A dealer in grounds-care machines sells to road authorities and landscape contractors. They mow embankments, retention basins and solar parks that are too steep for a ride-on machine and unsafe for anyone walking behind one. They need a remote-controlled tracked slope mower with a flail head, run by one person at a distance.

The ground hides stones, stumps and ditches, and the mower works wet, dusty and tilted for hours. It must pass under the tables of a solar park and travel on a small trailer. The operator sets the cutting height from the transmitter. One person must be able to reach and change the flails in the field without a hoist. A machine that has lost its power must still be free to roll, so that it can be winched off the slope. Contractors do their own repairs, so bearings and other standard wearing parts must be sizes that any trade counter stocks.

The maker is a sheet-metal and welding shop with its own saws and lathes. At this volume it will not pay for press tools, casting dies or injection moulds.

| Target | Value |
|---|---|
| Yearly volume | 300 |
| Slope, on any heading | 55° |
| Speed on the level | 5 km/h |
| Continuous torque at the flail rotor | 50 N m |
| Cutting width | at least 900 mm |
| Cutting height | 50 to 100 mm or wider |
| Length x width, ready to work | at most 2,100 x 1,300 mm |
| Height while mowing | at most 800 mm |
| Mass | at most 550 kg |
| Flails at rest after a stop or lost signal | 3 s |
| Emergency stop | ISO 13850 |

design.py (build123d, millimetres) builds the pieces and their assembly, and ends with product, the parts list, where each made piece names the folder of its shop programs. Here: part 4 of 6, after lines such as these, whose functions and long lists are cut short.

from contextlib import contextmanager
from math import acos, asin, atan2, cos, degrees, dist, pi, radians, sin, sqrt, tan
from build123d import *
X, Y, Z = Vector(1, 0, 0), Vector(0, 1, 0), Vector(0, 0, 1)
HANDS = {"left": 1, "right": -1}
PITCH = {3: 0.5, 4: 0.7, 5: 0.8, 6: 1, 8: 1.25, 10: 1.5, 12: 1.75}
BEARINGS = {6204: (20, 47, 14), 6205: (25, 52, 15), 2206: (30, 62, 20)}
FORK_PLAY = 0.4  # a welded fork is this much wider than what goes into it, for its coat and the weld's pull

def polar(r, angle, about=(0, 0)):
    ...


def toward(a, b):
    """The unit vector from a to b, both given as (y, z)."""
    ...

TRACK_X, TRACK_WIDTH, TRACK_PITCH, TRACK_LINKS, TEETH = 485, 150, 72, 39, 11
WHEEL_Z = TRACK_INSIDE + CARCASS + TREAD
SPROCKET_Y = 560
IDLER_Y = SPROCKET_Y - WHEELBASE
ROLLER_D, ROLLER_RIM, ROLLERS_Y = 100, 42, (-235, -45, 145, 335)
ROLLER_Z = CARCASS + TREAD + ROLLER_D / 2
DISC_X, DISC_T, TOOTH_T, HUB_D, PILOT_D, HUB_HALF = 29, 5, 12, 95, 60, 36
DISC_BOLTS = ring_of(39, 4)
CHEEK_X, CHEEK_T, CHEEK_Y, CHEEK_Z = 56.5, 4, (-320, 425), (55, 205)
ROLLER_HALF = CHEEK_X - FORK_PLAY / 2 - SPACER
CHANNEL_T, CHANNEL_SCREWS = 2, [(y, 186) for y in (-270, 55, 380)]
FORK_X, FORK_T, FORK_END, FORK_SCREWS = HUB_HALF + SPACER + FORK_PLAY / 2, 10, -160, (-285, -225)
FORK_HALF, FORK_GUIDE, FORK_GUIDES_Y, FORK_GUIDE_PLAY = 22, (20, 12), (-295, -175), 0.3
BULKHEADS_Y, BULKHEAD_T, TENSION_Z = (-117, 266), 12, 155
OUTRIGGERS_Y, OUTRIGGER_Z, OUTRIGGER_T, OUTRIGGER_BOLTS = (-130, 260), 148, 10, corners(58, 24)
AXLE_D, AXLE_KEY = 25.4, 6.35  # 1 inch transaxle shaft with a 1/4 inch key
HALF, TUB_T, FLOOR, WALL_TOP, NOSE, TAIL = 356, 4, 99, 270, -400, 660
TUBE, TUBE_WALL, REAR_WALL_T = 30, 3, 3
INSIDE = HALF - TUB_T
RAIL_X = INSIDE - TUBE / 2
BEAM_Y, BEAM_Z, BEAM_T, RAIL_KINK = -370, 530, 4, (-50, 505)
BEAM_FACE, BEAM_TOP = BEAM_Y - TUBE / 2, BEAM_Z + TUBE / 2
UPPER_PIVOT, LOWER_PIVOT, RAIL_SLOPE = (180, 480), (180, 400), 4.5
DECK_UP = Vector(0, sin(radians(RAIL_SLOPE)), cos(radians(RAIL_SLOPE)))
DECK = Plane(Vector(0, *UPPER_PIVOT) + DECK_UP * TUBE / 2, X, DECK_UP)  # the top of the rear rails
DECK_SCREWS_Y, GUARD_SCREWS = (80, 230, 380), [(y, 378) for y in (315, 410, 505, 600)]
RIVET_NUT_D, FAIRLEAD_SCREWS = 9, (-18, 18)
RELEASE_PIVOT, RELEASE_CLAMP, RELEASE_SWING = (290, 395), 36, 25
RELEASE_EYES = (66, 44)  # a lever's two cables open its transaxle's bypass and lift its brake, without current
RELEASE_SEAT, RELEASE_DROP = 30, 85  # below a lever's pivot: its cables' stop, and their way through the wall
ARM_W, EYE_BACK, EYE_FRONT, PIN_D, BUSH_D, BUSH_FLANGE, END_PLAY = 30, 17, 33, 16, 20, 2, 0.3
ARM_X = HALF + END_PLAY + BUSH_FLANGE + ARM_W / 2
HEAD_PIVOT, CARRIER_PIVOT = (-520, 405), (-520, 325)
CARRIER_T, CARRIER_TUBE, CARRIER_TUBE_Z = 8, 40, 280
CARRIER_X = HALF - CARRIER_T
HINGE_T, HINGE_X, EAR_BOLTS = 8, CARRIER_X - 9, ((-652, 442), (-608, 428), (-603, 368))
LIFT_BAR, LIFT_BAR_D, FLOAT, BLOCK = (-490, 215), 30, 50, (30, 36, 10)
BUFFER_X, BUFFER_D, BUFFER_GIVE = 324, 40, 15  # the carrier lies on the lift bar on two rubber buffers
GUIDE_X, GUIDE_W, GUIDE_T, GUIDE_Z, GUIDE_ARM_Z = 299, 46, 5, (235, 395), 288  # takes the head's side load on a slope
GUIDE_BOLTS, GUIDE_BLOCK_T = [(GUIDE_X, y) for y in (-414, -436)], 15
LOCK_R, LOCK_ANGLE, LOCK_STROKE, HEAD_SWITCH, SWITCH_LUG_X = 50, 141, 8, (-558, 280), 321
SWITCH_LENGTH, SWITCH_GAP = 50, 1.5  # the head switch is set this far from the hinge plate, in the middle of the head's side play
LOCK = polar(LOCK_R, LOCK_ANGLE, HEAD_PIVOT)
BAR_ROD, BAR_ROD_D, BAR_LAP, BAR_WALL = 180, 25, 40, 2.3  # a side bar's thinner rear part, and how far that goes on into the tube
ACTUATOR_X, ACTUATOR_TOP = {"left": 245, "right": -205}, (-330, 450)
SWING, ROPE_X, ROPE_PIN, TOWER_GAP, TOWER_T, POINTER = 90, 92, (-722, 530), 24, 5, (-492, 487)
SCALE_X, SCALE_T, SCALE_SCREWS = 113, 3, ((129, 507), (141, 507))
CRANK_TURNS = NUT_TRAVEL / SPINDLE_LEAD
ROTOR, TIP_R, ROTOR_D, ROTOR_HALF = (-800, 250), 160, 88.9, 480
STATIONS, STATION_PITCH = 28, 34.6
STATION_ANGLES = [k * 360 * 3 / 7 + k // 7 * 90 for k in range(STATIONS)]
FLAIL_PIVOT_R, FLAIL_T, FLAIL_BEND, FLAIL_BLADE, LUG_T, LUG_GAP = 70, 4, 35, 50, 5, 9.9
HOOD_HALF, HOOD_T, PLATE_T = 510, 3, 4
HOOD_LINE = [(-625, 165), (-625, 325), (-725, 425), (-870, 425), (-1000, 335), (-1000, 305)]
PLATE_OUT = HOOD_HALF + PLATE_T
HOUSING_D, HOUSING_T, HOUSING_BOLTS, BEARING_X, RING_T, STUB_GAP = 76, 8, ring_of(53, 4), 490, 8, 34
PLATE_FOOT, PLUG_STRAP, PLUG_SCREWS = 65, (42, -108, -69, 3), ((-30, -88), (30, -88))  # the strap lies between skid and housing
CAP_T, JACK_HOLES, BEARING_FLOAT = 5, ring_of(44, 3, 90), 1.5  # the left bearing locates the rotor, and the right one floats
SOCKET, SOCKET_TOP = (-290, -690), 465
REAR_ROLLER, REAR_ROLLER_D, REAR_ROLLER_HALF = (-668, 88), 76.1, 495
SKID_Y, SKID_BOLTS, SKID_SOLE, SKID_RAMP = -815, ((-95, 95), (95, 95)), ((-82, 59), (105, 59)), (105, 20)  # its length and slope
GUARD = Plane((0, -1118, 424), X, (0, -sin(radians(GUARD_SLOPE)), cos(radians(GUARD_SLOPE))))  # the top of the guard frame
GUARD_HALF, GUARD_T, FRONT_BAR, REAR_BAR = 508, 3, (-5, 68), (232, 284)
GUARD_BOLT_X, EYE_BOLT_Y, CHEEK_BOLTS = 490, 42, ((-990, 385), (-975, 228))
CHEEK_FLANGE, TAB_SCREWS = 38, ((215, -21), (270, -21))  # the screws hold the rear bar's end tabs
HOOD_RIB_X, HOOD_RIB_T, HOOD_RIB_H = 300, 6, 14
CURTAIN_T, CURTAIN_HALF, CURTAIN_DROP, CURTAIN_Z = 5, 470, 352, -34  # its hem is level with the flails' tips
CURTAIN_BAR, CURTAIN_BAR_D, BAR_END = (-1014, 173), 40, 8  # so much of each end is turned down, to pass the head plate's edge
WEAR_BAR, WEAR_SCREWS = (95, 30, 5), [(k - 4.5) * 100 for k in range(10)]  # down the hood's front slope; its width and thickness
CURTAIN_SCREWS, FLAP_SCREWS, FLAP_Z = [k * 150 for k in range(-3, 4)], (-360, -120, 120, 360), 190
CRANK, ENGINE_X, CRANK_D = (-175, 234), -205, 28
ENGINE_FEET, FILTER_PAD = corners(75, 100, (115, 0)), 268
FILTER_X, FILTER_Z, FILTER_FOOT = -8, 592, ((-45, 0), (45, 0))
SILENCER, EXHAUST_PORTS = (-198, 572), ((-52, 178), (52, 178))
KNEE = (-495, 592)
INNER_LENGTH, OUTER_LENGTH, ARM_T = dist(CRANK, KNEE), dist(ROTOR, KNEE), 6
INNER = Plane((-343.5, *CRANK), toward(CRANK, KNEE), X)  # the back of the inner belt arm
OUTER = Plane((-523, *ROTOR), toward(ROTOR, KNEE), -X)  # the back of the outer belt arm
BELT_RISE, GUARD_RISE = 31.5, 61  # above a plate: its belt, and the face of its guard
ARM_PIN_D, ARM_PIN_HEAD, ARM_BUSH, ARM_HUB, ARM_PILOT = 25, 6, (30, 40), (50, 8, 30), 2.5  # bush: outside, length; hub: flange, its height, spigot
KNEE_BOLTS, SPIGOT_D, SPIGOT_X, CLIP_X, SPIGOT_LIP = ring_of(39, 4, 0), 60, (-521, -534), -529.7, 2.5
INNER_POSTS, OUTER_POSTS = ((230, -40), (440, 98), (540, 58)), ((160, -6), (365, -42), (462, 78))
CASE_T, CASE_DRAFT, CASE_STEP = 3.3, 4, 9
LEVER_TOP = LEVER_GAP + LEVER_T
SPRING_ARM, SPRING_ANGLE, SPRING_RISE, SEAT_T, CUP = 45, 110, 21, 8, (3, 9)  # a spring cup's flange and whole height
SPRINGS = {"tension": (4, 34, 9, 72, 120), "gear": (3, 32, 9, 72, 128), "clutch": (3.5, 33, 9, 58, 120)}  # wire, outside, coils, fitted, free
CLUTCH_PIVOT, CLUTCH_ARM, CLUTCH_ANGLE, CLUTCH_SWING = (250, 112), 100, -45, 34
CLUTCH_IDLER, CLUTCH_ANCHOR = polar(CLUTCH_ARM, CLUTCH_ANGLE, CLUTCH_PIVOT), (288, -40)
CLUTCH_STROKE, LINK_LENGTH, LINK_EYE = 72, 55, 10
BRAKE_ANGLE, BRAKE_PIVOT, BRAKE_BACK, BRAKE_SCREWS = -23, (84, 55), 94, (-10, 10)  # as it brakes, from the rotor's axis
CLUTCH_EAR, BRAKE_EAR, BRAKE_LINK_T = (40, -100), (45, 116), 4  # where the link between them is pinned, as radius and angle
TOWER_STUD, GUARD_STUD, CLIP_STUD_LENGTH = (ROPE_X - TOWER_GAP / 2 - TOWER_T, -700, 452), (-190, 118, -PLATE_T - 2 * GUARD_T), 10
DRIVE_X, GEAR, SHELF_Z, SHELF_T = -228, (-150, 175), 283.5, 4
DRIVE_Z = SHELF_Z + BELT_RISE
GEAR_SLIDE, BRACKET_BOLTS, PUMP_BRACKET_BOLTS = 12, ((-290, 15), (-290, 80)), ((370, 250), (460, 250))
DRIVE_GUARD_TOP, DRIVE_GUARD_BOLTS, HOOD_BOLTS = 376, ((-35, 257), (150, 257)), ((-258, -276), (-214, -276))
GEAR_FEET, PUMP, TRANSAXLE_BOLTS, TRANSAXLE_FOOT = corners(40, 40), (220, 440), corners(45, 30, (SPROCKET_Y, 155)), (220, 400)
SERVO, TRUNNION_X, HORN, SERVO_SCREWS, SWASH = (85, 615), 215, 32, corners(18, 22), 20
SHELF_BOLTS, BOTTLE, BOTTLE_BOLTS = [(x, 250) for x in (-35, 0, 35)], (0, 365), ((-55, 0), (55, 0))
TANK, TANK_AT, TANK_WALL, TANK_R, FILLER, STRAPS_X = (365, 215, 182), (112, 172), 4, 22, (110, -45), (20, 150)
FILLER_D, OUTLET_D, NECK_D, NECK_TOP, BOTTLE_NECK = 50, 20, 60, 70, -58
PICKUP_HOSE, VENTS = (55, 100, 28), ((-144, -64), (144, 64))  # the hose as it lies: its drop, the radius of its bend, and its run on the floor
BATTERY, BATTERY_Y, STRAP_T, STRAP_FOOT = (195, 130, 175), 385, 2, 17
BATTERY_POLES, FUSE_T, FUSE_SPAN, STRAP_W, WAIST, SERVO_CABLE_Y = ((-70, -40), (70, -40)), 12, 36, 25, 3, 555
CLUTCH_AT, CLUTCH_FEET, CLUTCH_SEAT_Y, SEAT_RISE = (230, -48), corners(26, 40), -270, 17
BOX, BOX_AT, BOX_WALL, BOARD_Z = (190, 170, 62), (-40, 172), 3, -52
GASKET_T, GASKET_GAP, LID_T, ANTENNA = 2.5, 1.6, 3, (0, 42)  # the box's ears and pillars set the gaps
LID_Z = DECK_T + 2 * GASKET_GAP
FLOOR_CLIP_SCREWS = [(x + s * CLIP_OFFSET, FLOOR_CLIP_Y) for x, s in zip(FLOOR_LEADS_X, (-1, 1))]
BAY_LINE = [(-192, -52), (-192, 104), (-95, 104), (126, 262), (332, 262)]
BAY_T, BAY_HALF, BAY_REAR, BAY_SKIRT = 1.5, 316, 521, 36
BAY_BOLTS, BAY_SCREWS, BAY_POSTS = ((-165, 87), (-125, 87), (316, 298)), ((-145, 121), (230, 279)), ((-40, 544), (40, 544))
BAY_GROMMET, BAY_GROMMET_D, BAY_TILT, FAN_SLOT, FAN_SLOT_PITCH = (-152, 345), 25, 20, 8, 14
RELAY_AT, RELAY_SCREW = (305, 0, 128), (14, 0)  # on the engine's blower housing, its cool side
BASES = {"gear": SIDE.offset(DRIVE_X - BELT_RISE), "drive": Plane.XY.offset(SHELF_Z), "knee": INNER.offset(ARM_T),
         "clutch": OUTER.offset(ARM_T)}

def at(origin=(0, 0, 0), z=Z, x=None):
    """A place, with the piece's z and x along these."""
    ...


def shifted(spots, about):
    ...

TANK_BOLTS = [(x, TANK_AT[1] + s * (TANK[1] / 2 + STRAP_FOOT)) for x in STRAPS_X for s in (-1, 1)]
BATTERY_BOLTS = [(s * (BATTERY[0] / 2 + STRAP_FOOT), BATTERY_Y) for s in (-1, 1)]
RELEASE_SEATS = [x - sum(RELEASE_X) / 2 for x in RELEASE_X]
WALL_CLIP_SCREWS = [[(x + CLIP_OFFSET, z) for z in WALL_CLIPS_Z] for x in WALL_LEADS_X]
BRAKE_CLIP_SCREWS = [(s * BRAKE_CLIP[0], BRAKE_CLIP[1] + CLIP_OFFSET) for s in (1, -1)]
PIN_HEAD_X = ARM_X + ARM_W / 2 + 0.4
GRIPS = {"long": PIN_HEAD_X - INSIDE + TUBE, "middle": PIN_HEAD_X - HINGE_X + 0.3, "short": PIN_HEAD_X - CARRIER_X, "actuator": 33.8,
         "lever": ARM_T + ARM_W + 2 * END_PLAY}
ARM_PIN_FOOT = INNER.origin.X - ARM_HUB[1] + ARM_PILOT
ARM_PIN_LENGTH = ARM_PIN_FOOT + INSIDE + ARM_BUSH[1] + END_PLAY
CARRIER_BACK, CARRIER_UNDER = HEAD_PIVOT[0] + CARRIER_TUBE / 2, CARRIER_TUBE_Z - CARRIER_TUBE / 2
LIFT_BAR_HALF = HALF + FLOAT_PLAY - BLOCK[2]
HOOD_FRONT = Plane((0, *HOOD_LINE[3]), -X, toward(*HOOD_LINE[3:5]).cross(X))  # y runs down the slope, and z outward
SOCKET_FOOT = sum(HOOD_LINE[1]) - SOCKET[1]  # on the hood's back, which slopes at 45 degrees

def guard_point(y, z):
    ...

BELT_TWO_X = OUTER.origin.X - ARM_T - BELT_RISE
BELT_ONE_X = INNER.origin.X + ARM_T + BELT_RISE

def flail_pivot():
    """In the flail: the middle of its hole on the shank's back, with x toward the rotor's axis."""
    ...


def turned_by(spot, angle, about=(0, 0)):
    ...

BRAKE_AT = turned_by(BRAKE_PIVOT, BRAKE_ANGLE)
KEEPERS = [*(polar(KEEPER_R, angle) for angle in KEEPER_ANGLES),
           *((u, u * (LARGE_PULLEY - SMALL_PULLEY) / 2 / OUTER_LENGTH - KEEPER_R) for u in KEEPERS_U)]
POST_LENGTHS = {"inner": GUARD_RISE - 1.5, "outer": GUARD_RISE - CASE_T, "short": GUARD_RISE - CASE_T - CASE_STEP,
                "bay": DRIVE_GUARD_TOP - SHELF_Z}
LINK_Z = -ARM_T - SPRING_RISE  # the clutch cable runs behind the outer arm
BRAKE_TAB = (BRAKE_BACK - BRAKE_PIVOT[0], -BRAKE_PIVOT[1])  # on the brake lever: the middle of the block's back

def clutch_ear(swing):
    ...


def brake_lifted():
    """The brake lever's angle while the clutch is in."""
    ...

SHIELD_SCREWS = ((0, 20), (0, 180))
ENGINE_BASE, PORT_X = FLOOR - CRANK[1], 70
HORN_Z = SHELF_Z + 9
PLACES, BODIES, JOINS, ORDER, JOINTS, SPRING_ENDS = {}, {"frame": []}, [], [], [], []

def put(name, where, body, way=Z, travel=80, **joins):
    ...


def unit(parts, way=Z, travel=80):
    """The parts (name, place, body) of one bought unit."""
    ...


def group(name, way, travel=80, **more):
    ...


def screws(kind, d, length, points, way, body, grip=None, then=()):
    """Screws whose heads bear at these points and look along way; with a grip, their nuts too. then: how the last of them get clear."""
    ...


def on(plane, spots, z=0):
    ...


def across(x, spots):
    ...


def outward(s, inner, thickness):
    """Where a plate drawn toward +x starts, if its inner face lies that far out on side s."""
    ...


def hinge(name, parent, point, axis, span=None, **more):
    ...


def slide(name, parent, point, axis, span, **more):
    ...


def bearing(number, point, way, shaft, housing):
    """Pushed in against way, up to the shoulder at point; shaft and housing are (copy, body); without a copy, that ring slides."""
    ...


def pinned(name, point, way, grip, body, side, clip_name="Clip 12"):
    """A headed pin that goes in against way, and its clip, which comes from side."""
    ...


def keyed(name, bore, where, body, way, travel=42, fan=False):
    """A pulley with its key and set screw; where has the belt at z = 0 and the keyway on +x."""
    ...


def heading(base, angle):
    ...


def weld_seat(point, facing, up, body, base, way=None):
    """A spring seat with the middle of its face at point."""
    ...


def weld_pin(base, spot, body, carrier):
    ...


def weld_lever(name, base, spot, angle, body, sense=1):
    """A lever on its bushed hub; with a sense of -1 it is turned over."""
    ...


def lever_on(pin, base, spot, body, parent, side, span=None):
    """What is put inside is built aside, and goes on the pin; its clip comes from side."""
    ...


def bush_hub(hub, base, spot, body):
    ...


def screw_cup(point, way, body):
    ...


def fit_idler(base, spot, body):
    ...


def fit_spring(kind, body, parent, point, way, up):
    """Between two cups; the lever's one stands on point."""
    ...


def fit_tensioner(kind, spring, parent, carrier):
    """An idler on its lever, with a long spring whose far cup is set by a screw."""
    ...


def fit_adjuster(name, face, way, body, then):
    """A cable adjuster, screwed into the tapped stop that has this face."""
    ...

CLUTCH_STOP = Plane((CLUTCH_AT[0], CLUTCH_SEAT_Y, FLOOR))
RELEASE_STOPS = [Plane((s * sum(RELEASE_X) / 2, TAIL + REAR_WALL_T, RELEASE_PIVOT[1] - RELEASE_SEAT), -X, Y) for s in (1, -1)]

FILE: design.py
def build_wheel(name, wheel, axle, centre, half, parent):
    shoulder = half - BEARINGS[6204][2]
    hub, shaft = put(wheel, at(centre, X), name), put(axle, at(centre, X), parent, X, 100)
    for way in (X, -X):
        bearing(6204, centre + way * shoulder, way, (shaft, parent), (hub, name))
        put("Bearing spacer", at(centre + way * half, way), parent, way, 15)
    hinge(name, parent, centre, X)


def fit_disc(name, centre, way, body):
    """A wheel disc beside the track's guide lugs; its rim stands outward."""
    with group(name, way, 20):
        disc = put("Wheel disc", where := at(centre + way * DISC_X, way), body)
        put("Wheel rim", where, body, way, 20, weld=disc)


def build_track(hand):
    s, mid = HANDS[hand], HANDS[hand] * TRACK_X
    out, axle, sprocket = X * s, Vector(mid, SPROCKET_Y, WHEEL_Z), f"{hand} track"
    unit([(f"{hand.title()} transaxle", (0, 0, 0), "frame"), ("Transaxle shaft", at(axle, out), sprocket),
          ("Pump shaft", at((s * PUMP[0], PUMP[1], DRIVE_Z), Z, -Y), f"{hand} pump"),
          ("Swash lever", at((s * TRUNNION_X, SERVO[1], HORN_Z), Z, -Y), f"{hand} swash")], [out * -205, -Y * 600, out * -100, Z * 480])
    screws("Hex", 10, 25, across(s * HALF, TRANSAXLE_BOLTS), out, "frame")
    screws("Hex", 10, 25, [(s * TRANSAXLE_FOOT[0], TRANSAXLE_FOOT[1], FLOOR - TUB_T)], -Z, "frame")
    hinge(sprocket, "frame", axle, X)
    hinge(f"{hand} pump", "frame", (s * PUMP[0], PUMP[1], DRIVE_Z), Z)
    put("Axle key", at(axle, out) * Pos(AXLE_D / 2 - 3.5, 0, 0), sprocket, Y, 12)
    with group(f"{hand} sprocket", out, 90):
        put("Sprocket hub", at(axle, out), sprocket)
        fit_disc(f"{hand} inner disc", axle, -out, sprocket)
        put("Sprocket", at(axle - X * TOOTH_T / 2, X), sprocket, out, 50)
        put("Sprocket spacer", at(axle + out * TOOTH_T / 2, out), sprocket, out, 40)
        fit_disc(f"{hand} outer disc", axle, out, sprocket)
        screws("Hex", 8, 80, across(mid + s * (DISC_X + DISC_T), shifted(DISC_BOLTS, (SPROCKET_Y, WHEEL_Z))), out, sprocket,
               2 * (DISC_X + DISC_T))
    put("Axle washer", at(axle + out * (DISC_X + DISC_T), out), sprocket, out, 20)
    screws("Hex", 10, 25, [axle + out * (DISC_X + DISC_T + 4)], out, sprocket)
    face = CHEEK_X + CHEEK_T
    with group(f"{hand} track frame", out, 200):
        inner = put("Track cheek", (outward(s, TRACK_X - face, CHEEK_T), 0, 0), "frame")
        put("Weld nut M8", [at(p, out) for p in across(mid - s * CHEEK_X, CHANNEL_SCREWS)], "frame", out, weld=inner)
        for y in OUTRIGGERS_Y:
            tube = put("Outrigger", at((s * (HALF + 2 * OUTRIGGER_T), y, OUTRIGGER_Z), out), "frame", -out, weld=inner)
            put("Outrigger flange", at((s * (HALF + OUTRIGGER_T), y, OUTRIGGER_Z), out), "frame", -out, weld=tube)
        walls = put("Bulkhead", [(mid, y, 0) for y in BULKHEADS_Y], "frame", out, weld=inner)
        rise = FORK_HALF + FORK_GUIDE_PLAY + FORK_GUIDE[1] / 2
        guides = put("Fork guide", [at((mid - CHEEK_X, y, WHEEL_Z + z), X) for y in FORK_GUIDES_Y for z in (-rise, rise)], "frame", out, weld=inner)
        with group(f"{hand} outer cheek", out):
            outer = put("Outer cheek", (outward(s, TRACK_X + CHEEK_X, CHEEK_T), 0, 0), "frame", weld=walls + guides)
            put("Weld nut M8", [at(p, -out) for p in across(mid + s * CHEEK_X, CHANNEL_SCREWS)], "frame", -out, weld=outer)
        with group(f"{hand} tension screw", Y, 70):
            put("Hex screw M12x60", at((mid, FORK_END + 60, TENSION_Z), Y), "frame")
            put("Thin nut M12", at((mid, BULKHEADS_Y[0], TENSION_Z), Y), "frame", -Y, 55)
        for k, y in enumerate(ROLLERS_Y, 1):
            with group(f"{hand} roller {k}", -Z, 100):
                build_wheel(f"{hand} roller {k}", "Bottom roller", "Roller axle", Vector(mid, y, ROLLER_Z), ROLLER_HALF, "frame")
        put("Track plate", (outward(s, TRACK_X + face, 3), 0, 0), "frame", out)
        screws("Hex", 10, 20, [(mid - s * face, y, ROLLER_Z) for y in ROLLERS_Y], -out, "frame")
        screws("Button", 10, 20, [(mid + s * (face + 3 * (k > 1)), y, ROLLER_Z) for k, y in enumerate(ROLLERS_Y)], out, "frame")
        centre, idler = Vector(mid, IDLER_Y, WHEEL_Z), f"{hand} idler"
        with group(f"{hand} fork", -Y, 200):
            bridge = put("Fork bridge", (mid, FORK_END, 0), "frame")
            for side in (1, -1):
                put("Fork arm", (mid + outward(side, FORK_X, FORK_T), 0, 0), "frame", X * side, weld=bridge)
            with group(idler, Z, 150):
                build_wheel(idler, "Idler hub", "Idler axle", centre, HUB_HALF, "frame")
                for side in (1, -1):
                    fit_disc(f"{idler} disc {1 + (side < 0)}", centre, X * side, idler)
                    screws("Button", 8, 16, across(mid + side * (DISC_X + DISC_T), shifted(DISC_BOLTS, (IDLER_Y, WHEEL_Z))), X * side,
                           idler)
            for side in (1, -1):
                screws("Hex", 10, 25, [centre + X * side * (FORK_X + FORK_T)], X * side, "frame")
        put("Track channel", (mid, 0, 0), "frame", Z, 60)
        for side in (1, -1):
            seats = [Vector(mid + side * face, y, WHEEL_Z) for y in FORK_SCREWS]
            put("Washer M10", [at(p, X * side) for p in seats], "frame", X * side, 10)
            screws("Hex", 10, 16, [p + X * side * 2 for p in seats], X * side, "frame")
            screws("Button", 8, 16, across(mid + side * (face + CHANNEL_T), CHANNEL_SCREWS), X * side, "frame")
    screws("Hex", 10, 25, [p for y in OUTRIGGERS_Y for p in across(s * INSIDE, shifted(OUTRIGGER_BOLTS, (y, OUTRIGGER_Z)))], -out, "frame",
           then=[out * -150, Y * -60, Z * 500])
    put("Track", (mid, 0, 0), "frame", "wound")


def under_floor(d, length, spots):
    screws("Hex", d, length, [(x, y, FLOOR - TUB_T) for x, y in spots], -Z, "frame")


def dress_frame():
    for hand, s in HANDS.items():
        clear = [X * -s * 160, -Y * 480, Z * 320]
        put("Side guard", (outward(s, INSIDE - 1.5, 1.5), 0, 0), "frame", clear)
        screws("Button", 6, 16, across(s * HALF, GUARD_SCREWS), X * s, "frame", TUB_T + 1.5, clear)
        pivot, name = Vector(s * RELEASE_PIVOT[0], TAIL + REAR_WALL_T, RELEASE_PIVOT[1]), f"{hand} release"
        clamp = pivot - Z * RELEASE_CLAMP
        screws("Hex", 8, 25, [p - Y * REAR_WALL_T for p in (pivot, clamp)], -Y, "frame", then=[-Y * 100])
        put("Thin nut M8", [at(p, Y) for p in (pivot, clamp)], "frame", Y, 25)
        lever = put("Release lever", at(pivot + Y * (6.5 - s * 2.5), Y * s, X * s), name, Y, 25)
        put("Wave washer M8", at(pivot + Y * 9, Y), "frame", Y, 20)
        put("Lock nut M8", at(pivot + Y * 9.6, Y), "frame", Y, 20)
        nut = put("Wing nut", at(clamp + Y * 9, Y, Z), f"{hand} wing nut", Y, 20)
        JOINTS.append({"name": f"{hand} wing nut", "type": "screw", "on": "frame", "moves": f"{hand} wing nut", "at": tuple(clamp),
                       "axis": tuple(Y), "pitch": PITCH[8], "range": [0, 360]})
        hinge(name, "frame", pivot, Y * s, [0, RELEASE_SWING], holds_by=[nut, lever], after={f"{hand} wing nut": 360})
        put("Box grommet", [at(pivot - X * s * eye - Z * RELEASE_DROP, Y) for eye in RELEASE_EYES], "frame", Y, 10, snap="Rear wall-1")
        spots = on(DECK, [(s * RAIL_X, y) for y in DECK_SCREWS_Y])
        put("Rivet nut M6", [at(p, DECK_UP) for p in spots], "frame", DECK_UP, 15, crimp=f"Rear rail-{1 + (s < 0)}")
    # A rivet nut is set with a bulge behind the tube's wall
    put("Rivet nut M6", [(ROPE_X + x, BEAM_Y, BEAM_TOP) for x in FAIRLEAD_SCREWS], "frame", Z, 15, crimp="Front tube-1")
    for k, (stop, x) in enumerate([(CLUTCH_STOP, 0), *((stop, x) for stop in RELEASE_STOPS for x in RELEASE_SEATS)], 1):
        fit_adjuster(f"adjuster {k}", stop.from_local_coords((x, -8, SEAT_RISE)), -stop.y_dir, "frame",
                     [X * -60 * (k == 1) + stop.z_dir * 60, stop.z_dir * 440])
    put("Oil bottle", (BOTTLE[0], TAIL, BOTTLE[1]), "frame", -Y, 100)
    screws("Button", 6, 12, [(x, TAIL + REAR_WALL_T, z) for x, z in shifted(BOTTLE_BOLTS, BOTTLE)], Y, "frame")


def build_traction():
    gear_in, gear_out = at((DRIVE_X, GEAR[1], CRANK[1]), -X, Z), at((*GEAR, DRIVE_Z))
    with group("angle gear", [Z * 4, -Y * 175, X * 60, Z * 480]):
        unit([("Angle gear", (*GEAR, 0), "frame"), ("Gear input", gear_in, "gear input"), ("Gear output", gear_out, "gear output")])
        keyed("Drive pulley", 15, gear_in, "gear input", -X)
        keyed("Drive pulley", 15, gear_out, "gear output", Z)
    seats = [Vector(x, y, FLOOR - TUB_T) for x, y in shifted(GEAR_FEET, GEAR)]
    put("Washer M8", [at(p, -Z) for p in seats], "frame", -Z, 10)
    screws("Hex", 8, 20, [p - Z * 1.6 for p in seats], -Z, "frame")
    with group("idler bracket", [Z * 2, -Y * 130, X * 130, Z * 480]):
        fit_tensioner("gear", "gear", "frame", put("Idler bracket", (0, 0, 0), "frame"))
    screws("Hex", 8, 20, [(x, y, FLOOR - TUB_T) for x, y in BRACKET_BOLTS], -Z, "frame", TUB_T + ARM_T, [Z * 250])
    with group("pump bracket", [X * 12, Z * 110, X * 130 + Y * 15, Z * 300]):
        fit_tensioner("drive", "tension", "frame", put("Pump bracket", (0, 0, 0), "frame"))
    screws("Hex", 8, 12, across(-HALF, PUMP_BRACKET_BOLTS), -X, "frame")
    hinge("gear input", "frame", gear_in.position, X)
    hinge("gear output", "frame", gear_out.position, Z)
    with group("shelf", [Z * 5, -Y * 90, Z * 115, -X * 60, Z * 220]):
        shelf = put("Drive shelf", (0, 0, SHELF_Z), "frame")
        put("Shelf grommet", [(s * SERVO[0], SERVO_CABLE_Y, SHELF_Z) for s in (1, -1)], "frame", Z, 10, snap=shelf)
        put("Bay post", [(x, y, SHELF_Z) for x, y in BAY_POSTS], "frame", Z, 15)
        screws("Button", 6, 16, [(x, y, SHELF_Z - SHELF_T) for x, y in BAY_POSTS], -Z, "frame")
        for hand, s in HANDS.items():
            x, y = s * SERVO[0], SERVO[1]
            unit([("Servo", (x, y, SHELF_Z - SHELF_T), "frame"), ("Servo horn", at((x, y, HORN_Z), Z, -Y), f"{hand} servo")], -Z, 30)
            screws("Button", 5, 12, [(u, v, SHELF_Z) for u, v in shifted(SERVO_SCREWS, (x, y))], Z, "frame")
    screws("Hex", 8, 20, [(x, TAIL + REAR_WALL_T, z) for x, z in SHELF_BOLTS], Y, "frame", REAR_WALL_T + SHELF_T, [-Y * 80, -Z * 200])
    for hand, s in HANDS.items():
        pins = [Vector(s * x, SERVO[1] - HORN, HORN_Z) for x in (SERVO[0], TRUNNION_X)]
        put("Servo link", at(pins[0] + Z * 0.15, Z, X * s), f"{hand} link", [Z * 70, -Y * 60])
        for p, name, body in zip(pins, ("Servo horn", "Swash lever"), ("servo", "swash")):
            put("Clip 6", at(p + Z * 3.3, Z, Y), f"{hand} {body}", -Y, 15, snap=f"{name}-{1 + (s < 0)}")
        hinge(f"{hand} servo", "frame", pins[0] + Y * HORN, Z, [-SWASH, SWASH])
        hinge(f"{hand} link", f"{hand} servo", pins[0], Z)
        hinge(f"{hand} swash", "frame", pins[1] + Y * HORN, Z)
        keyed("Pump pulley", 15, at((s * PUMP[0], PUMP[1], DRIVE_Z), Z, -Y), f"{hand} pump", Z, fan=True)
    put("Pump belt", (0, 0, DRIVE_Z), "frame", "wound")


PICKUP = Vector(*TANK_AT, FLOOR + TANK[2])
VENT_VALVES = [PICKUP + Vector(*spot) for spot in VENTS]
POLES = [Vector(x, BATTERY_Y + y, FLOOR + STRAP_T + BATTERY[2] + 10) for x, y in BATTERY_POLES]


def build_battery():
    tray, clear = Vector(0, BATTERY_Y, FLOOR + STRAP_T), [Z * 210, -X * 60]
    with group("battery", clear):
        put("Battery tray", tray, "frame")
        put("Battery", tray, "frame", Z, 40)
        put("Battery strap", tray, "frame", Z, 180)
        put("Pole fuse", POLES[0], "frame", Z, 10)
        screws("Hex", 6, 20, [POLES[0] + Z * FUSE_T], Z, "frame")
    screws("Hex", 6, 16, [(x, y, FLOOR - TUB_T) for x, y in BATTERY_BOLTS], -Z, "frame", TUB_T + 2 * STRAP_T, [X * 8])


def clip_leads(name, points, way, side, sheet):
    """P-clips on a sheet whose face looks along way; each lead lies toward side from its screw."""
    put(name, [at(p, -way, side) for p in points], "frame", way, 10)
    screws("Button", 5, 12 if sheet < 3 else 16, [Vector(p) + way * 2 for p in points], way, "frame", sheet + 2)


def clip_sheath(point, way, side):
    """A P-clip on a stud of the head, which looks along way; the clutch cable lies toward side from it."""
    put("Small clip", at(point, -way, side), "head", way, 15)
    put("Lock nut M5", at(Vector(point) + way * 2, way), "head", way, 15)


def build_bay_wall():
    with group("bay wall", [Z * 2, -Y * 195, -X * 35, Z * 480]):
        wall = put("Bay wall", (0, 0, 0), "frame")
        put("Rivet nut M6", [(x, y, DRIVE_GUARD_TOP) for x, y in BAY_SCREWS], "frame", Z, 15, crimp=wall)
        for name, spots in zip(("Cable clip", "Small clip"), WALL_CLIP_SCREWS):
            clip_leads(name, [(x, BAY_LINE[1][1], z) for x, z in spots], -Y, -X, BAY_T)
    screws("Hex", 6, 16, [(x, y, FLOOR - TUB_T) for x, y in BAY_BOLTS], -Z, "frame", TUB_T + BAY_T)


def build_bay_guard():
    """With the deck off, it tilts about its front edge and slides out between the cross tubes."""
    tilt = {"at": (0, BAY_LINE[1][1], DRIVE_GUARD_TOP), "axis": tuple(X), "angle": BAY_TILT}
    with group("bay guard", [Vector(0, *polar(260, BAY_TILT)), Z * 200], turn=tilt):
        guard = put("Bay guard", (0, 0, 0), "frame")
        put("Bay grommet", (*BAY_GROMMET, DRIVE_GUARD_TOP + BAY_T), "frame", Z, 10, snap=guard)
        clip_leads("Small clip", [(x, BAY_REAR + 2 * BAY_T, z) for x, z in BRAKE_CLIP_SCREWS], Y, -Z, BAY_T)
    screws("Button", 6, 12, [(x, y, DRIVE_GUARD_TOP + BAY_T) for x, y in BAY_SCREWS + BAY_POSTS], Z, "frame")


def build_tank():
    top = PICKUP
    with group("tank", [Z * 2, -Y * 250, -X * 40, Z * 500]):
        tank = put("Tank", (*TANK_AT, FLOOR), "frame")
        put("Filler neck", top + Vector(*FILLER), "frame", Z, 20, weld=tank)
        unit([(name, top + Vector(*FILLER, NECK_TOP), "frame") for name in ("Filler cap", "Cap gasket")], Z, 20)
        grommets = put("Pickup grommet", [top, *VENT_VALVES], "frame", Z, 12, snap=tank)
        hose = put("Pickup hose", top, "frame", "threaded")
        put("Fuel pickup", top, "frame", Z, 40, snap=grommets[0], press=hose)
        for spot, seat in zip(VENT_VALVES, grommets[1:]):
            put("Vent valve", spot, "frame", Z, 40, snap=seat)
        put("Tank strap", [at((x, TANK_AT[1], FLOOR), Z, Y) for x in STRAPS_X], "frame", Z, 185)
    screws("Hex", 6, 16, [(x, y, FLOOR - TUB_T) for x, y in TANK_BOLTS], -Z, "frame", TUB_T + STRAP_T)
    for name, spot, side in zip(("Cable clip", "Small clip"), FLOOR_CLIP_SCREWS, (X, -X)):
        clip_leads(name, [(*spot, FLOOR)], Z, side, TUB_T)


RELAY = Vector(ENGINE_X, *CRANK) + Vector(RELAY_AT)


def build_power():
    engine = Vector(ENGINE_X, *CRANK)
    put("Pulley hood", (0, 0, 0), "frame", [Z * 2, X * 130, Z * 480])
    screws("Hex", 6, 16, [(x, y, FLOOR - TUB_T) for x, y in HOOD_BOLTS], -Z, "frame", TUB_T + 2, [X * 130, Z * 480])
    with group("engine", [Z * 4, X * 122, Y * 40, Z * 520]):
        unit([("Engine", engine, "frame"), ("Blower housing", engine, "frame"), ("Crankshaft", at(engine, -X, Z), "crankshaft")])
        keyed("Crank drive pulley", CRANK_D, at((DRIVE_X, *CRANK), -X, Z), "crankshaft", -X, 110)
        keyed("Crank rotor pulley", CRANK_D, at((BELT_ONE_X, *CRANK), X, Z), "crankshaft", -X)
    under_floor(10, 25, shifted(ENGINE_FEET, (ENGINE_X, CRANK[0])))
    hinge("crankshaft", "frame", engine, -X)  # anticlockwise seen from its drive end, so the flails cut upward at the front
    # Each belt goes in between the crankshaft's end and the arm, and over the rotor pulley's rim; the inboard one first
    put("Gear belt", at((DRIVE_X, 0, 0), X), "frame", "wound")
    put("Knee belt", INNER.offset(ARM_T + BELT_RISE).location, "inner arm", "wound")
    put("Belt guard", INNER.offset(ARM_T + POST_LENGTHS["inner"]).location, "inner arm", INNER.x_dir, 680)
    screws("Button", 6, 12, on(INNER, INNER_POSTS, ARM_T + GUARD_RISE), X, "inner arm")
    with group("drive guard", [-Y * 80, Z * 28, -Y * 24, -X * 45, Z * 28, -X * 260]):
        guard = put("Drive guard", (0, 0, 0), "frame")
        put("Weld nut M8", [at(p, X) for p in across(1.5 - INSIDE, DRIVE_GUARD_BOLTS)], "frame", X, weld=guard)
    screws("Hex", 8, 16, across(-HALF, DRIVE_GUARD_BOLTS), -X, "frame")
    clutch = Vector(*CLUTCH_AT, FLOOR)
    unit([("Clutch actuator", clutch, "frame"), ("Clutch rod", clutch, "clutch actuator")], Z, 480)
    under_floor(6, 16, shifted(CLUTCH_FEET, CLUTCH_AT))
    put("Cable end", at(clutch + Vector(0, -100, SEAT_RISE), -Y), "clutch actuator", -Y, 15)
    drum = Vector(SILENCER[0], CRANK[0], SILENCER[1])
    put("Silencer", drum, "frame", Z, 200)
    screws("Hex", 6, 20, [(ENGINE_X + PORT_X - 6, CRANK[0] + y + dy, CRANK[1] + z) for y, z in EXHAUST_PORTS for dy in (-26, 26)], -X,
           "frame", then=[Z * 20, -Y * 350])
    put("Heat shield", drum + Z * 48, "frame", Z, 40)
    screws("Button", 5, 8, [drum + Vector(x, y, 49) for x, y in SHIELD_SCREWS], Z, "frame")
    put("Ignition relay", at(RELAY, X), "frame", X, 40)
    screws("Button", 5, 12, [RELAY + Vector(2, *RELAY_SCREW)], X, "frame")
    foot = Vector(FILTER_X, CRANK[0], CRANK[1] + FILTER_PAD)
    put("Air filter", foot, "frame")
    screws("Hex", 8, 20, [foot + Vector(x, y, 6) for x, y in FILTER_FOOT], Z, "frame")


def build_link(name, kind, rear, front, s):
    """An arm or a side bar with its two bushed eyes, pinned to the frame."""
    a, b = Vector(s * ARM_X, *rear), Vector(s * ARM_X, *front)
    way = (b - a).normalized()
    with group(name, X * s, 25):
        if kind == "Arm":
            rear_end = front_end = put("Lift arm", at(a + way * EYE_FRONT, way), name)
        else:
            front_end = put("Side bar", at(a + way * (EYE_FRONT + BAR_ROD), way), name)
            rear_end = put("Bar rod", at(a + way * EYE_FRONT, way), name, -way, weld=front_end)
        eyes = [put(f"{kind} eye", at(p, way * k, way.cross(X)), name, way * -k, weld=end)
                for p, k, end in ((a, 1, rear_end), (b, -1, front_end))]
        for p, copy in zip((a, b), eyes):
            put("Link bush", at(p - X * s * ARM_W / 2, X * s), name, X * -s, 35, press=copy)
    pinned("Long pin", Vector(s * PIN_HEAD_X, *rear), X * s, GRIPS["long"], "frame", -Y)
    hinge(name, "frame", a, X)


def build_lift():
    for hand, s in HANDS.items():
        build_link(f"{hand} arm", "Arm", LOWER_PIVOT, CARRIER_PIVOT, s)
        build_link(f"{hand} bar", "Bar", UPPER_PIVOT, HEAD_PIVOT, s)
    with group("carrier", -Y, 200):
        tube = put("Carrier tube", at((0, HEAD_PIVOT[0], CARRIER_TUBE_Z), X), "carrier")
        for s in (1, -1):
            side = put("Carrier plate", (outward(s, CARRIER_X, CARRIER_T), 0, 0), "carrier", X * s, weld=tube)
            put("Buffer seat", (s * BUFFER_X, 0, CARRIER_UNDER), "carrier", Y, weld=[tube, side])
        put("Guide arm", (0, 0, GUIDE_ARM_Z), "carrier", Y, weld=tube)
        put("Switch lug", (SWITCH_LUG_X, 0, 0), "carrier", -Y, weld=tube)
        put("Guide block", (0, 0, GUIDE_ARM_Z + 8), "carrier", Z, 20)
        screws("Hex", 8, 35, [(x, y, GUIDE_ARM_Z + 8 + GUIDE_BLOCK_T) for x, y in GUIDE_BOLTS], Z, "carrier", 8 + GUIDE_BLOCK_T)
        put("Buffer", [(s * BUFFER_X, LIFT_BAR[0], CARRIER_UNDER) for s in (1, -1)], "carrier", -Z, 12)
        put("Head switch", at((HINGE_X - SWITCH_GAP, *HEAD_SWITCH), X), "carrier", -X, 20)
        put("Fine nut M12", at((SWITCH_LUG_X, *HEAD_SWITCH), -X), "carrier", -X, 40)
        lock = at((HALF, *LOCK), X)
        plunger = unit([("Lock plunger", lock, "carrier"), ("Lock pin", lock, "head lock")], X, 12)
    for s in (1, -1):
        pinned("Short pin", Vector(s * PIN_HEAD_X, *CARRIER_PIVOT), X * s, GRIPS["short"], "carrier", Y)
    hinge("carrier", "left arm", (ARM_X, *CARRIER_PIVOT), X)
    # Swung up, the head is locked by this pin
    slide("head lock", "carrier", (HALF, *LOCK), -X, [0, LOCK_STROKE], holds_by=plunger, after={"spindle": CRANK_TURNS * 360})
    down = toward(ACTUATOR_TOP, LIFT_BAR)
    with group("actuators", down, 60):
        put("Lift bar", at((0, *LIFT_BAR), X), "float")
        for hand, s in HANDS.items():
            where = at((ACTUATOR_X[hand], *ACTUATOR_TOP), down, X * -s)
            unit([("Lift actuator", where, f"{hand} actuator"), ("Actuator rod", where, f"{hand} actuator rod")], X * s, 170)
    for hand, s in HANDS.items():
        top = Vector(ACTUATOR_X[hand], *ACTUATOR_TOP)
        pinned("Actuator pin", top - X * 16.5 * s, X * -s, GRIPS["actuator"], "frame", Y, "Clip 9")
        hinge(f"{hand} actuator", "frame", top, X)
        put("Float block", at((s * LIFT_BAR_HALF, *LIFT_BAR), X * s), "float", X * s, 20)
        put("Axle washer", at((s * (LIFT_BAR_HALF + BLOCK[2]), *LIFT_BAR), X * s), "float", X * s, 20)
        screws("Hex", 10, 30, [(s * (LIFT_BAR_HALF + BLOCK[2] + 4), *LIFT_BAR)], X * s, "float")
    put("Height scale", (SCALE_X, 0, 0), "frame", -Y)
    screws("Button", 4, 8, [(x, BEAM_FACE - BEAM_T - SCALE_T, z) for x, z in SCALE_SCREWS], -Y, "frame")


def build_rotor():
    axis = Vector(0, *ROTOR)
    tube = put("Rotor tube", at(axis - X * ROTOR_HALF, X), "rotor")
    stubs = [put(name, at(axis + X * s * ROTOR_HALF, X * s, Z), "rotor", X * s, weld=tube)
             for name, s in (("Free stub", 1), ("Drive stub", -1))]
    stations = [Plane(axis + X * (k - (STATIONS - 1) / 2) * STATION_PITCH, (0, *polar(1, angle)), X)
                for k, angle in enumerate(STATION_ANGLES)]
    # The lugs are set in an indexing jig. The weldment is straightened, its journals are ground in line, and with its flails it is
    # balanced in two planes to G6.3: each end's two weights, drawn opposite each other, are moved round the tube to suit
    for station in stations:
        put("Flail lug", [station.offset(z).location for z in (-LUG_GAP / 2 - LUG_T, LUG_GAP / 2)], "rotor", station.x_dir, 40, weld=tube)
    for station in (stations[0], stations[-1]):
        for way in (station.y_dir, -station.y_dir):
            put("Balance weight", at(station.origin - X * 4, X, way), "rotor", way, 30, weld=tube)
    for k, station in enumerate(stations, 1):
        pivot, name, way = station.from_local_coords((FLAIL_PIVOT_R, 0, 0)), f"flails {k}", X if k <= STATIONS / 2 else -X
        with group(name, station.x_dir, 50):
            put("Flail bush", at(pivot - X * (LUG_GAP - FORK_PLAY) / 2, X), "rotor")
            for s in (1, -1):
                put("Flail", at(pivot + X * s * 0.1, X * s, -station.x_dir) * flail_pivot().inverse(), name, X * s, 15)
        screws("Hex", 10, 35, [pivot + way * (LUG_GAP / 2 + LUG_T)], way, "rotor", LUG_GAP + 2 * LUG_T)
        hinge(name, "rotor", pivot, X, slack=True)
    return stubs

def build_head():
    hood = put("Hood", (0, 0, 0), "head")
    for hand, s in HANDS.items():
        side = put(f"{hand.title()} head plate", (outward(s, HOOD_HALF, PLATE_T), 0, 0), "head", X * s, weld=hood)
        put("Bearing ring", (outward(s, HOOD_HALF - RING_T, RING_T), *ROTOR), "head", X * -s, weld=side)
        put("Head ear", (outward(s, HINGE_X - HINGE_T, HINGE_T), 0, 0), "head", Y + Z, weld=hood)
        put("Hood rib", (s * HOOD_RIB_X - HOOD_RIB_T / 2, 0, 0), "head", weld=hood)
    towers = [put("Tower plate", (ROPE_X + outward(s, TOWER_GAP / 2, TOWER_T), 0, 0), "head", weld=hood) for s in (1, -1)]
    put("Tower cap", (ROPE_X, 0, 565), "head", weld=towers)
    put("Hood socket", (*SOCKET, SOCKET_FOOT), "head", weld=hood)
    put("Clip stud", at(TOWER_STUD, -X), "head", -X, 15, weld=towers[1])
    clip_sheath(TOWER_STUD, -X, -Z)
    put("Rope thimble", at((ROPE_X - TOWER_GAP / 2, *ROPE_PIN), X), "head", Y)
    put("Tower disc", at((ROPE_X + TOWER_GAP / 2 + TOWER_T, *ROPE_PIN), X), "head", X)
    screws("Button", 10, 50, [(ROPE_X + TOWER_GAP / 2 + TOWER_T + 3, *ROPE_PIN)], X, "head", TOWER_GAP + 2 * TOWER_T + 3)
    for s in (1, -1):
        leaf = put("Hinge plate", (outward(s, HINGE_X, HINGE_T), 0, 0), "head", X * s, 30)
        put("Hinge bush", at((s * HINGE_X, *HEAD_PIVOT), X * s), "head", X * s, 15, press=leaf)
        screws("Hex", 10, 30, across(s * (HINGE_X + HINGE_T), EAR_BOLTS), X * s, "head", 2 * HINGE_T)
    back = HOOD_LINE[0][0]
    put("Rear flap", (0, back + CURTAIN_T, 0), "head", Y)
    put("Flap strip", (0, back + CURTAIN_T + 3, 0), "head", Y)
    screws("Button", 6, 20, [(x, back - HOOD_T, FLAP_Z) for x in FLAP_SCREWS], -Y, "head", HOOD_T + CURTAIN_T + 3)
    put("Wear bar", HOOD_FRONT.offset(-HOOD_T - WEAR_BAR[2]).location, "head", [HOOD_FRONT.z_dir * -40, -Z * 300])
    screws("Button", 6, 12, on(HOOD_FRONT, [(x, WEAR_BAR[0]) for x in WEAR_SCREWS]), HOOD_FRONT.z_dir, "head")
    with group("rotor", -Z, 380):
        stubs = build_rotor()
    # Both bearings align themselves. Each is pressed on by its inner ring, and slides in its housing.
    axis, end = Vector(0, *ROTOR), BEARING_X + BEARINGS[2206][2]
    put("Free housing", at(axis + X * PLATE_OUT, X), "head", X, 40)
    for s, stub in zip((1, -1), stubs):
        bearing(2206, axis + X * s * BEARING_X, X * s, (stub, "rotor"), (None, "head"))
    put("Axle washer", at(axis + X * end, X), "rotor", X, 20)
    screws("Hex", 10, 25, [axis + X * (end + 4)], X, "rotor")
    put("Bearing cover", at(axis + X * (PLATE_OUT + HOUSING_T), X), "head", X, 20)
    screws("Cap", 8, 25, across(PLATE_OUT + HOUSING_T + CAP_T, shifted(HOUSING_BOLTS, ROTOR)), X, "head")
    with group("slot filler", -X, 30):
        filler = put("Slot filler", axis - X * PLATE_OUT, "head")
        put("Filler strap", axis - X * (PLATE_OUT + PLUG_STRAP[3]), "head", -X, 20, weld=filler)
    screws("Button", 5, 8, across(-PLATE_OUT - PLUG_STRAP[3], shifted(PLUG_SCREWS, ROTOR)), -X, "head")
    put("Drive housing", at(axis - X * PLATE_OUT, -X), "head", -X, 90)
    screws("Countersunk", 8, 20, across(SPIGOT_X[0], shifted(HOUSING_BOLTS, ROTOR)), -X, "head")
    with group("rear roller", -Z, 100):
        tube = put("Roller tube", at((-REAR_ROLLER_HALF, *REAR_ROLLER), X), "rear roller")
        caps = [put("Roller cap", at((s * REAR_ROLLER_HALF, *REAR_ROLLER), X * s), "rear roller", X * s, weld=tube) for s in (1, -1)]
        # Each bearing is pressed on its stub by the inner ring, and then into its cap by the outer ring
        for (hand, s), cap in zip(HANDS.items(), caps):
            shoulder = Vector(s * (REAR_ROLLER_HALF + 5), *REAR_ROLLER)
            with group(f"{hand} roller stub", X * s, 20):
                stub = put("Roller stub", at(shoulder, X * s), "head")
                bearing(6204, shoulder, X * -s, (stub, "head"), (cap, "rear roller"))
    for hand, s in HANDS.items():
        screws("Button", 10, 25, [(s * PLATE_OUT, *REAR_ROLLER)], X * s, "head")
        put("Skid" if s > 0 else "Right skid", (s * PLATE_OUT, SKID_Y, 0), "head", X * s, 50)
        screws("Button", 8, 20, across(s * (PLATE_OUT + PLATE_T), shifted(SKID_BOLTS, (SKID_Y, 0))), X * s, "head", 2 * PLATE_T,
               [X * -s * 50, -Z * 80])
    with group("guard", -Y, 320):
        build_guard()
    for s in (1, -1):
        for seat, way in zip(across(s * (PLATE_OUT + PLATE_T), CHEEK_BOLTS), (Z, -Z)):
            screws("Button", 8, 20, [seat], X * s, "head", 2 * PLATE_T, [X * -s * 60, way * 250])


def build_guard():
    under, up, ahead = GUARD.offset(-PLATE_T - 2 * GUARD_T).location, GUARD.z_dir, -GUARD.y_dir
    front, web = put("Front bar", GUARD.location, "head"), []
    web.append(put("Guard plate", under, "head", -up, weld=front))
    web += put("Guard strap", [under * Pos(x, 0, 0) for x in (54, 92)], "head", -up, weld=front)
    rear = put("Rear bar", GUARD.location, "head", -ahead, weld=web)
    put("Strap bridge", GUARD.location * Pos(73, 0, -PLATE_T), "head", up, weld=rear)
    for s in (1, -1):
        put("Bar tab", GUARD.location * Pos(outward(s, GUARD_HALF, PLATE_OUT - GUARD_HALF), 0, 0), "head", X * s, 20, weld=rear)
    put("Clip stud", at(stud := GUARD.from_local_coords(GUARD_STUD), -up), "head", -up, 15, weld=web[0])
    clip_sheath(stud, -up, ahead)
    for hand, s in HANDS.items():
        put(f"{hand.title()} guard cheek", (s * PLATE_OUT, 0, 0), "head", X * s, 60)
        screws("Button", 8, 16, across(s * (PLATE_OUT + PLATE_T), [guard_point(*spot) for spot in TAB_SCREWS]), X * s, "head")
    screws("Button", 6, 16, on(GUARD, [(s * GUARD_BOLT_X, FRONT_BAR[0]) for s in (1, -1)], CURTAIN_Z), ahead, "head", GUARD_T + PLATE_T)
    eyes = on(GUARD, [(s * GUARD_BOLT_X, EYE_BOLT_Y) for s in (1, -1)])
    put("Eye bolt", [at(p, up) for p in eyes], "head", up, 25)
    put("Lock nut M12", [at(p - up * (PLATE_T + GUARD_T), -up) for p in eyes], "head", -up, 16)
    put("Curtain bar", at((0, *CURTAIN_BAR), X), "head", Y, 200)
    for s in (1, -1):
        screws("Button", 10, 25, [(s * (PLATE_OUT + PLATE_T), *CURTAIN_BAR)], X * s, "head")
    put("Curtain", GUARD.location * Pos(0, FRONT_BAR[0], 0), "head", ahead)
    put("Curtain strip", GUARD.location * Pos(0, FRONT_BAR[0] - CURTAIN_T, 0), "head", ahead)
    screws("Button", 6, 20, on(GUARD, [(x, FRONT_BAR[0] - CURTAIN_T - 3) for x in CURTAIN_SCREWS], CURTAIN_Z), ahead, "head",
           GUARD_T + CURTAIN_T + 3)


def build_inner_arm():
    """It goes in before the engine, whose pulley then enters the shroud."""
    knee, out = Vector(INNER.origin.X, *KNEE), -X
    put("Arm bush", at((-INSIDE, *CRANK), out), "frame", X, 45, press="Pivot doubler-1")
    with group("inner arm", [INNER.x_dir * 700]):
        arm = put("Inner arm", INNER.location, "inner arm")
        put("Pivot hub", at(INNER.origin, out), "inner arm", out, 20, weld=arm)
        put("Crank shroud", BASES["knee"].location, "inner arm", X, weld=arm)
        fit_tensioner("knee", "tension", "inner arm", arm)
        tube = put("Knee tube", at(knee, out, INNER.x_dir), "inner arm", out, 20)
        screws("Button", 8, 16, on(INNER, shifted(KNEE_BOLTS, (INNER_LENGTH, 0)), ARM_T), X, "inner arm")
        shaft = put("Cross shaft", at(knee, out, Z), "cross shaft", X, 260)
        for x, way in ((INNER.origin.X - 11, X), (SPIGOT_X[1] + 15, out)):
            bearing(6205, Vector(x, *KNEE), way, (shaft, "cross shaft"), (None, "inner arm"))
        keyed("Knee pulley", 25, at((BELT_ONE_X, *KNEE), out, Z), "cross shaft", X)
        put("Guard post", [at(p, X) for p in on(INNER, INNER_POSTS, ARM_T)], "inner arm", X)
        screws("Button", 6, 16, on(INNER, INNER_POSTS), out, "inner arm")
    put("Belt arm pin", at((ARM_PIN_FOOT, *CRANK), out), "inner arm", [out * 48, Y * 80, out * 250])
    screws("Hex", 12, 60, [(ARM_PIN_FOOT - ARM_PIN_LENGTH - ARM_PIN_HEAD, *CRANK)], out, "inner arm", then=[out * 200])
    hinge("inner arm", "frame", INNER.origin, X)
    hinge("cross shaft", "inner arm", knee, X)


LINK_AT = BASES["clutch"].from_local_coords((*CLUTCH_IDLER, LINK_Z))
ANCHOR_AT = BASES["clutch"].from_local_coords((*CLUTCH_ANCHOR, LINK_Z))
PULL = (ANCHOR_AT - LINK_AT).normalized()
BRAKE_PINS = on(BASES["clutch"], (polar(BRAKE_EAR[0], brake_lifted() + BRAKE_EAR[1], BRAKE_AT), clutch_ear(0)), LEVER_TOP)


def build_clutch(arm):
    base, out, lifted = BASES["clutch"], -X, brake_lifted()
    way, tab = heading(base, lifted), base.from_local_coords(turned_by(BRAKE_TAB, lifted, BRAKE_AT))
    point = tab + way * SEAT_T + out * SPRING_RISE
    seat = point + way * (SPRINGS["clutch"][3] + 2 * CUP[0])
    pins = [weld_pin(base, spot, "outer arm", arm) for spot in (CLUTCH_PIVOT, BRAKE_AT)]
    weld_seat(seat, -way, out, "outer arm", arm)
    # The clutch cable's sheath ends in this seat, and only its core goes on; drawn as one cable
    weld_seat(ANCHOR_AT, -PULL, X, "outer arm", arm)
    screw_cup(seat, -way, "outer arm")
    fit_adjuster("clutch adjuster", ANCHOR_AT + PULL * SEAT_T, PULL, "outer arm", [X * 40])
    with lever_on(pins[0], base, CLUTCH_PIVOT, "clutch", "outer arm", -base.x_dir, [0, CLUTCH_SWING]):
        lever, hub = weld_lever("Clutch lever", base, CLUTCH_PIVOT, CLUTCH_ANGLE, "clutch")
        pin = put("Cable pin", at(base.from_local_coords(CLUTCH_IDLER), out), "clutch", X, 20, weld=lever)
        bush_hub(hub, base, CLUTCH_PIVOT, "clutch")
        axis = fit_idler(base, CLUTCH_IDLER, "clutch")
        screws("Button", 10, 50, [axis + out * (BELT_RISE + 10)], out, "clutch")
    put("Spring link", at(LINK_AT, out, PULL), "spring link", X, 25)
    put("Clip 9", at(LINK_AT + X * (LINK_EYE / 2 + END_PLAY), X, PULL), "clutch", -PULL, 20, snap=pin)
    with lever_on(pins[1], base, BRAKE_AT, "brake", "outer arm", base.y_dir):
        lever, hub = weld_lever("Brake lever", base, BRAKE_AT, lifted, "brake")
        put("Brake tab", at(tab, way, out.cross(way)), "brake", out, weld=lever)
        bush_hub(hub, base, BRAKE_AT, "brake")
        put("Brake block", at(tab + out * BELT_RISE, out, way), "brake", -way, 20)
        screws("Countersunk", 5, 16, [tab + way * SEAT_T + out * BELT_RISE + out.cross(way) * x for x in BRAKE_SCREWS], way, "brake")
        screw_cup(point, way, "brake")
    put("Brake link", at(BRAKE_PINS[0] + out * 0.5, out, BRAKE_PINS[1] - BRAKE_PINS[0]), "brake link", out, 60)
    for spot, body in zip(BRAKE_PINS, ("brake", "clutch")):
        put("Lever screw", at(spot, out), body, out, 20)
    fit_spring("clutch", "brake", "outer arm", point, way, out)
    hinge("clutch pulley", "clutch", axis, out)
    hinge("spring link", "clutch", LINK_AT, out, slack=True)
    hinge("brake link", "clutch", BRAKE_PINS[1], out)


def build_outer_arm():
    out = -X
    with group("outer arm", out, 70):
        arm = put("Outer arm", OUTER.location, "outer arm")
        build_clutch(arm)
        put("Flanged bush", [at(p, out) for p in on(OUTER, ((0, 0), (OUTER_LENGTH, 0)))], "outer arm", X, 15, press=arm)
        spots = on(OUTER, OUTER_POSTS, ARM_T)
        put("Cover post", at(spots[0], out), "outer arm", out)
        put("Short post", [at(p, out) for p in spots[1:]], "outer arm", out)
        screws("Button", 6, 16, on(OUTER, OUTER_POSTS), X, "outer arm")
    put("Circlip 60", at((CLIP_X, *ROTOR), out), "head", out, 50, snap="Drive housing-1")
    put("Circlip 60", at((CLIP_X, *KNEE), out), "inner arm", out, 50, snap="Knee tube-1")
    keyed("Small pulley", 25, at((BELT_TWO_X, *KNEE), X, Z), "cross shaft", out)
    keyed("Large pulley", 25, at((BELT_TWO_X, *ROTOR), X, Z), "rotor", out)
    put("Rotor belt", OUTER.offset(ARM_T + BELT_RISE).location, "outer arm", "wound")
    put("Belt keeper", [at(p, out) for p in on(OUTER, KEEPERS, ARM_T)], "outer arm", out, 50)
    put("Belt cover", OUTER.location, "outer arm", out)
    seats = on(OUTER, OUTER_POSTS[:1], ARM_T + GUARD_RISE) + on(OUTER, OUTER_POSTS[1:], ARM_T + GUARD_RISE - CASE_STEP)
    put("Wide washer M6", [at(p, out) for p in seats], "outer arm", out, 10)
    screws("Button", 6, 16, [p + out * 1.6 for p in seats], out, "outer arm")
    hinge("outer arm", "inner arm", Vector(INNER.origin.X, *KNEE), X)


BOX_PLANE = Plane(DECK.from_local_coords((*BOX_AT, -GASKET_GAP)), X, DECK_UP)


def lay_gasket(z):
    """A foam gasket, squeezed by 36%."""
    put("Box gasket", BOX_PLANE.offset(z - (GASKET_T - GASKET_GAP) / 2).location, "frame", DECK_UP)


def sealed_screws(spots):
    seats = on(BOX_PLANE, spots, LID_Z + LID_T)
    put("Sealing washer M5", [at(p, DECK_UP) for p in seats], "frame", DECK_UP, 10)
    screws("Button", 5, 12, [p + DECK_UP for p in seats], DECK_UP, "frame")
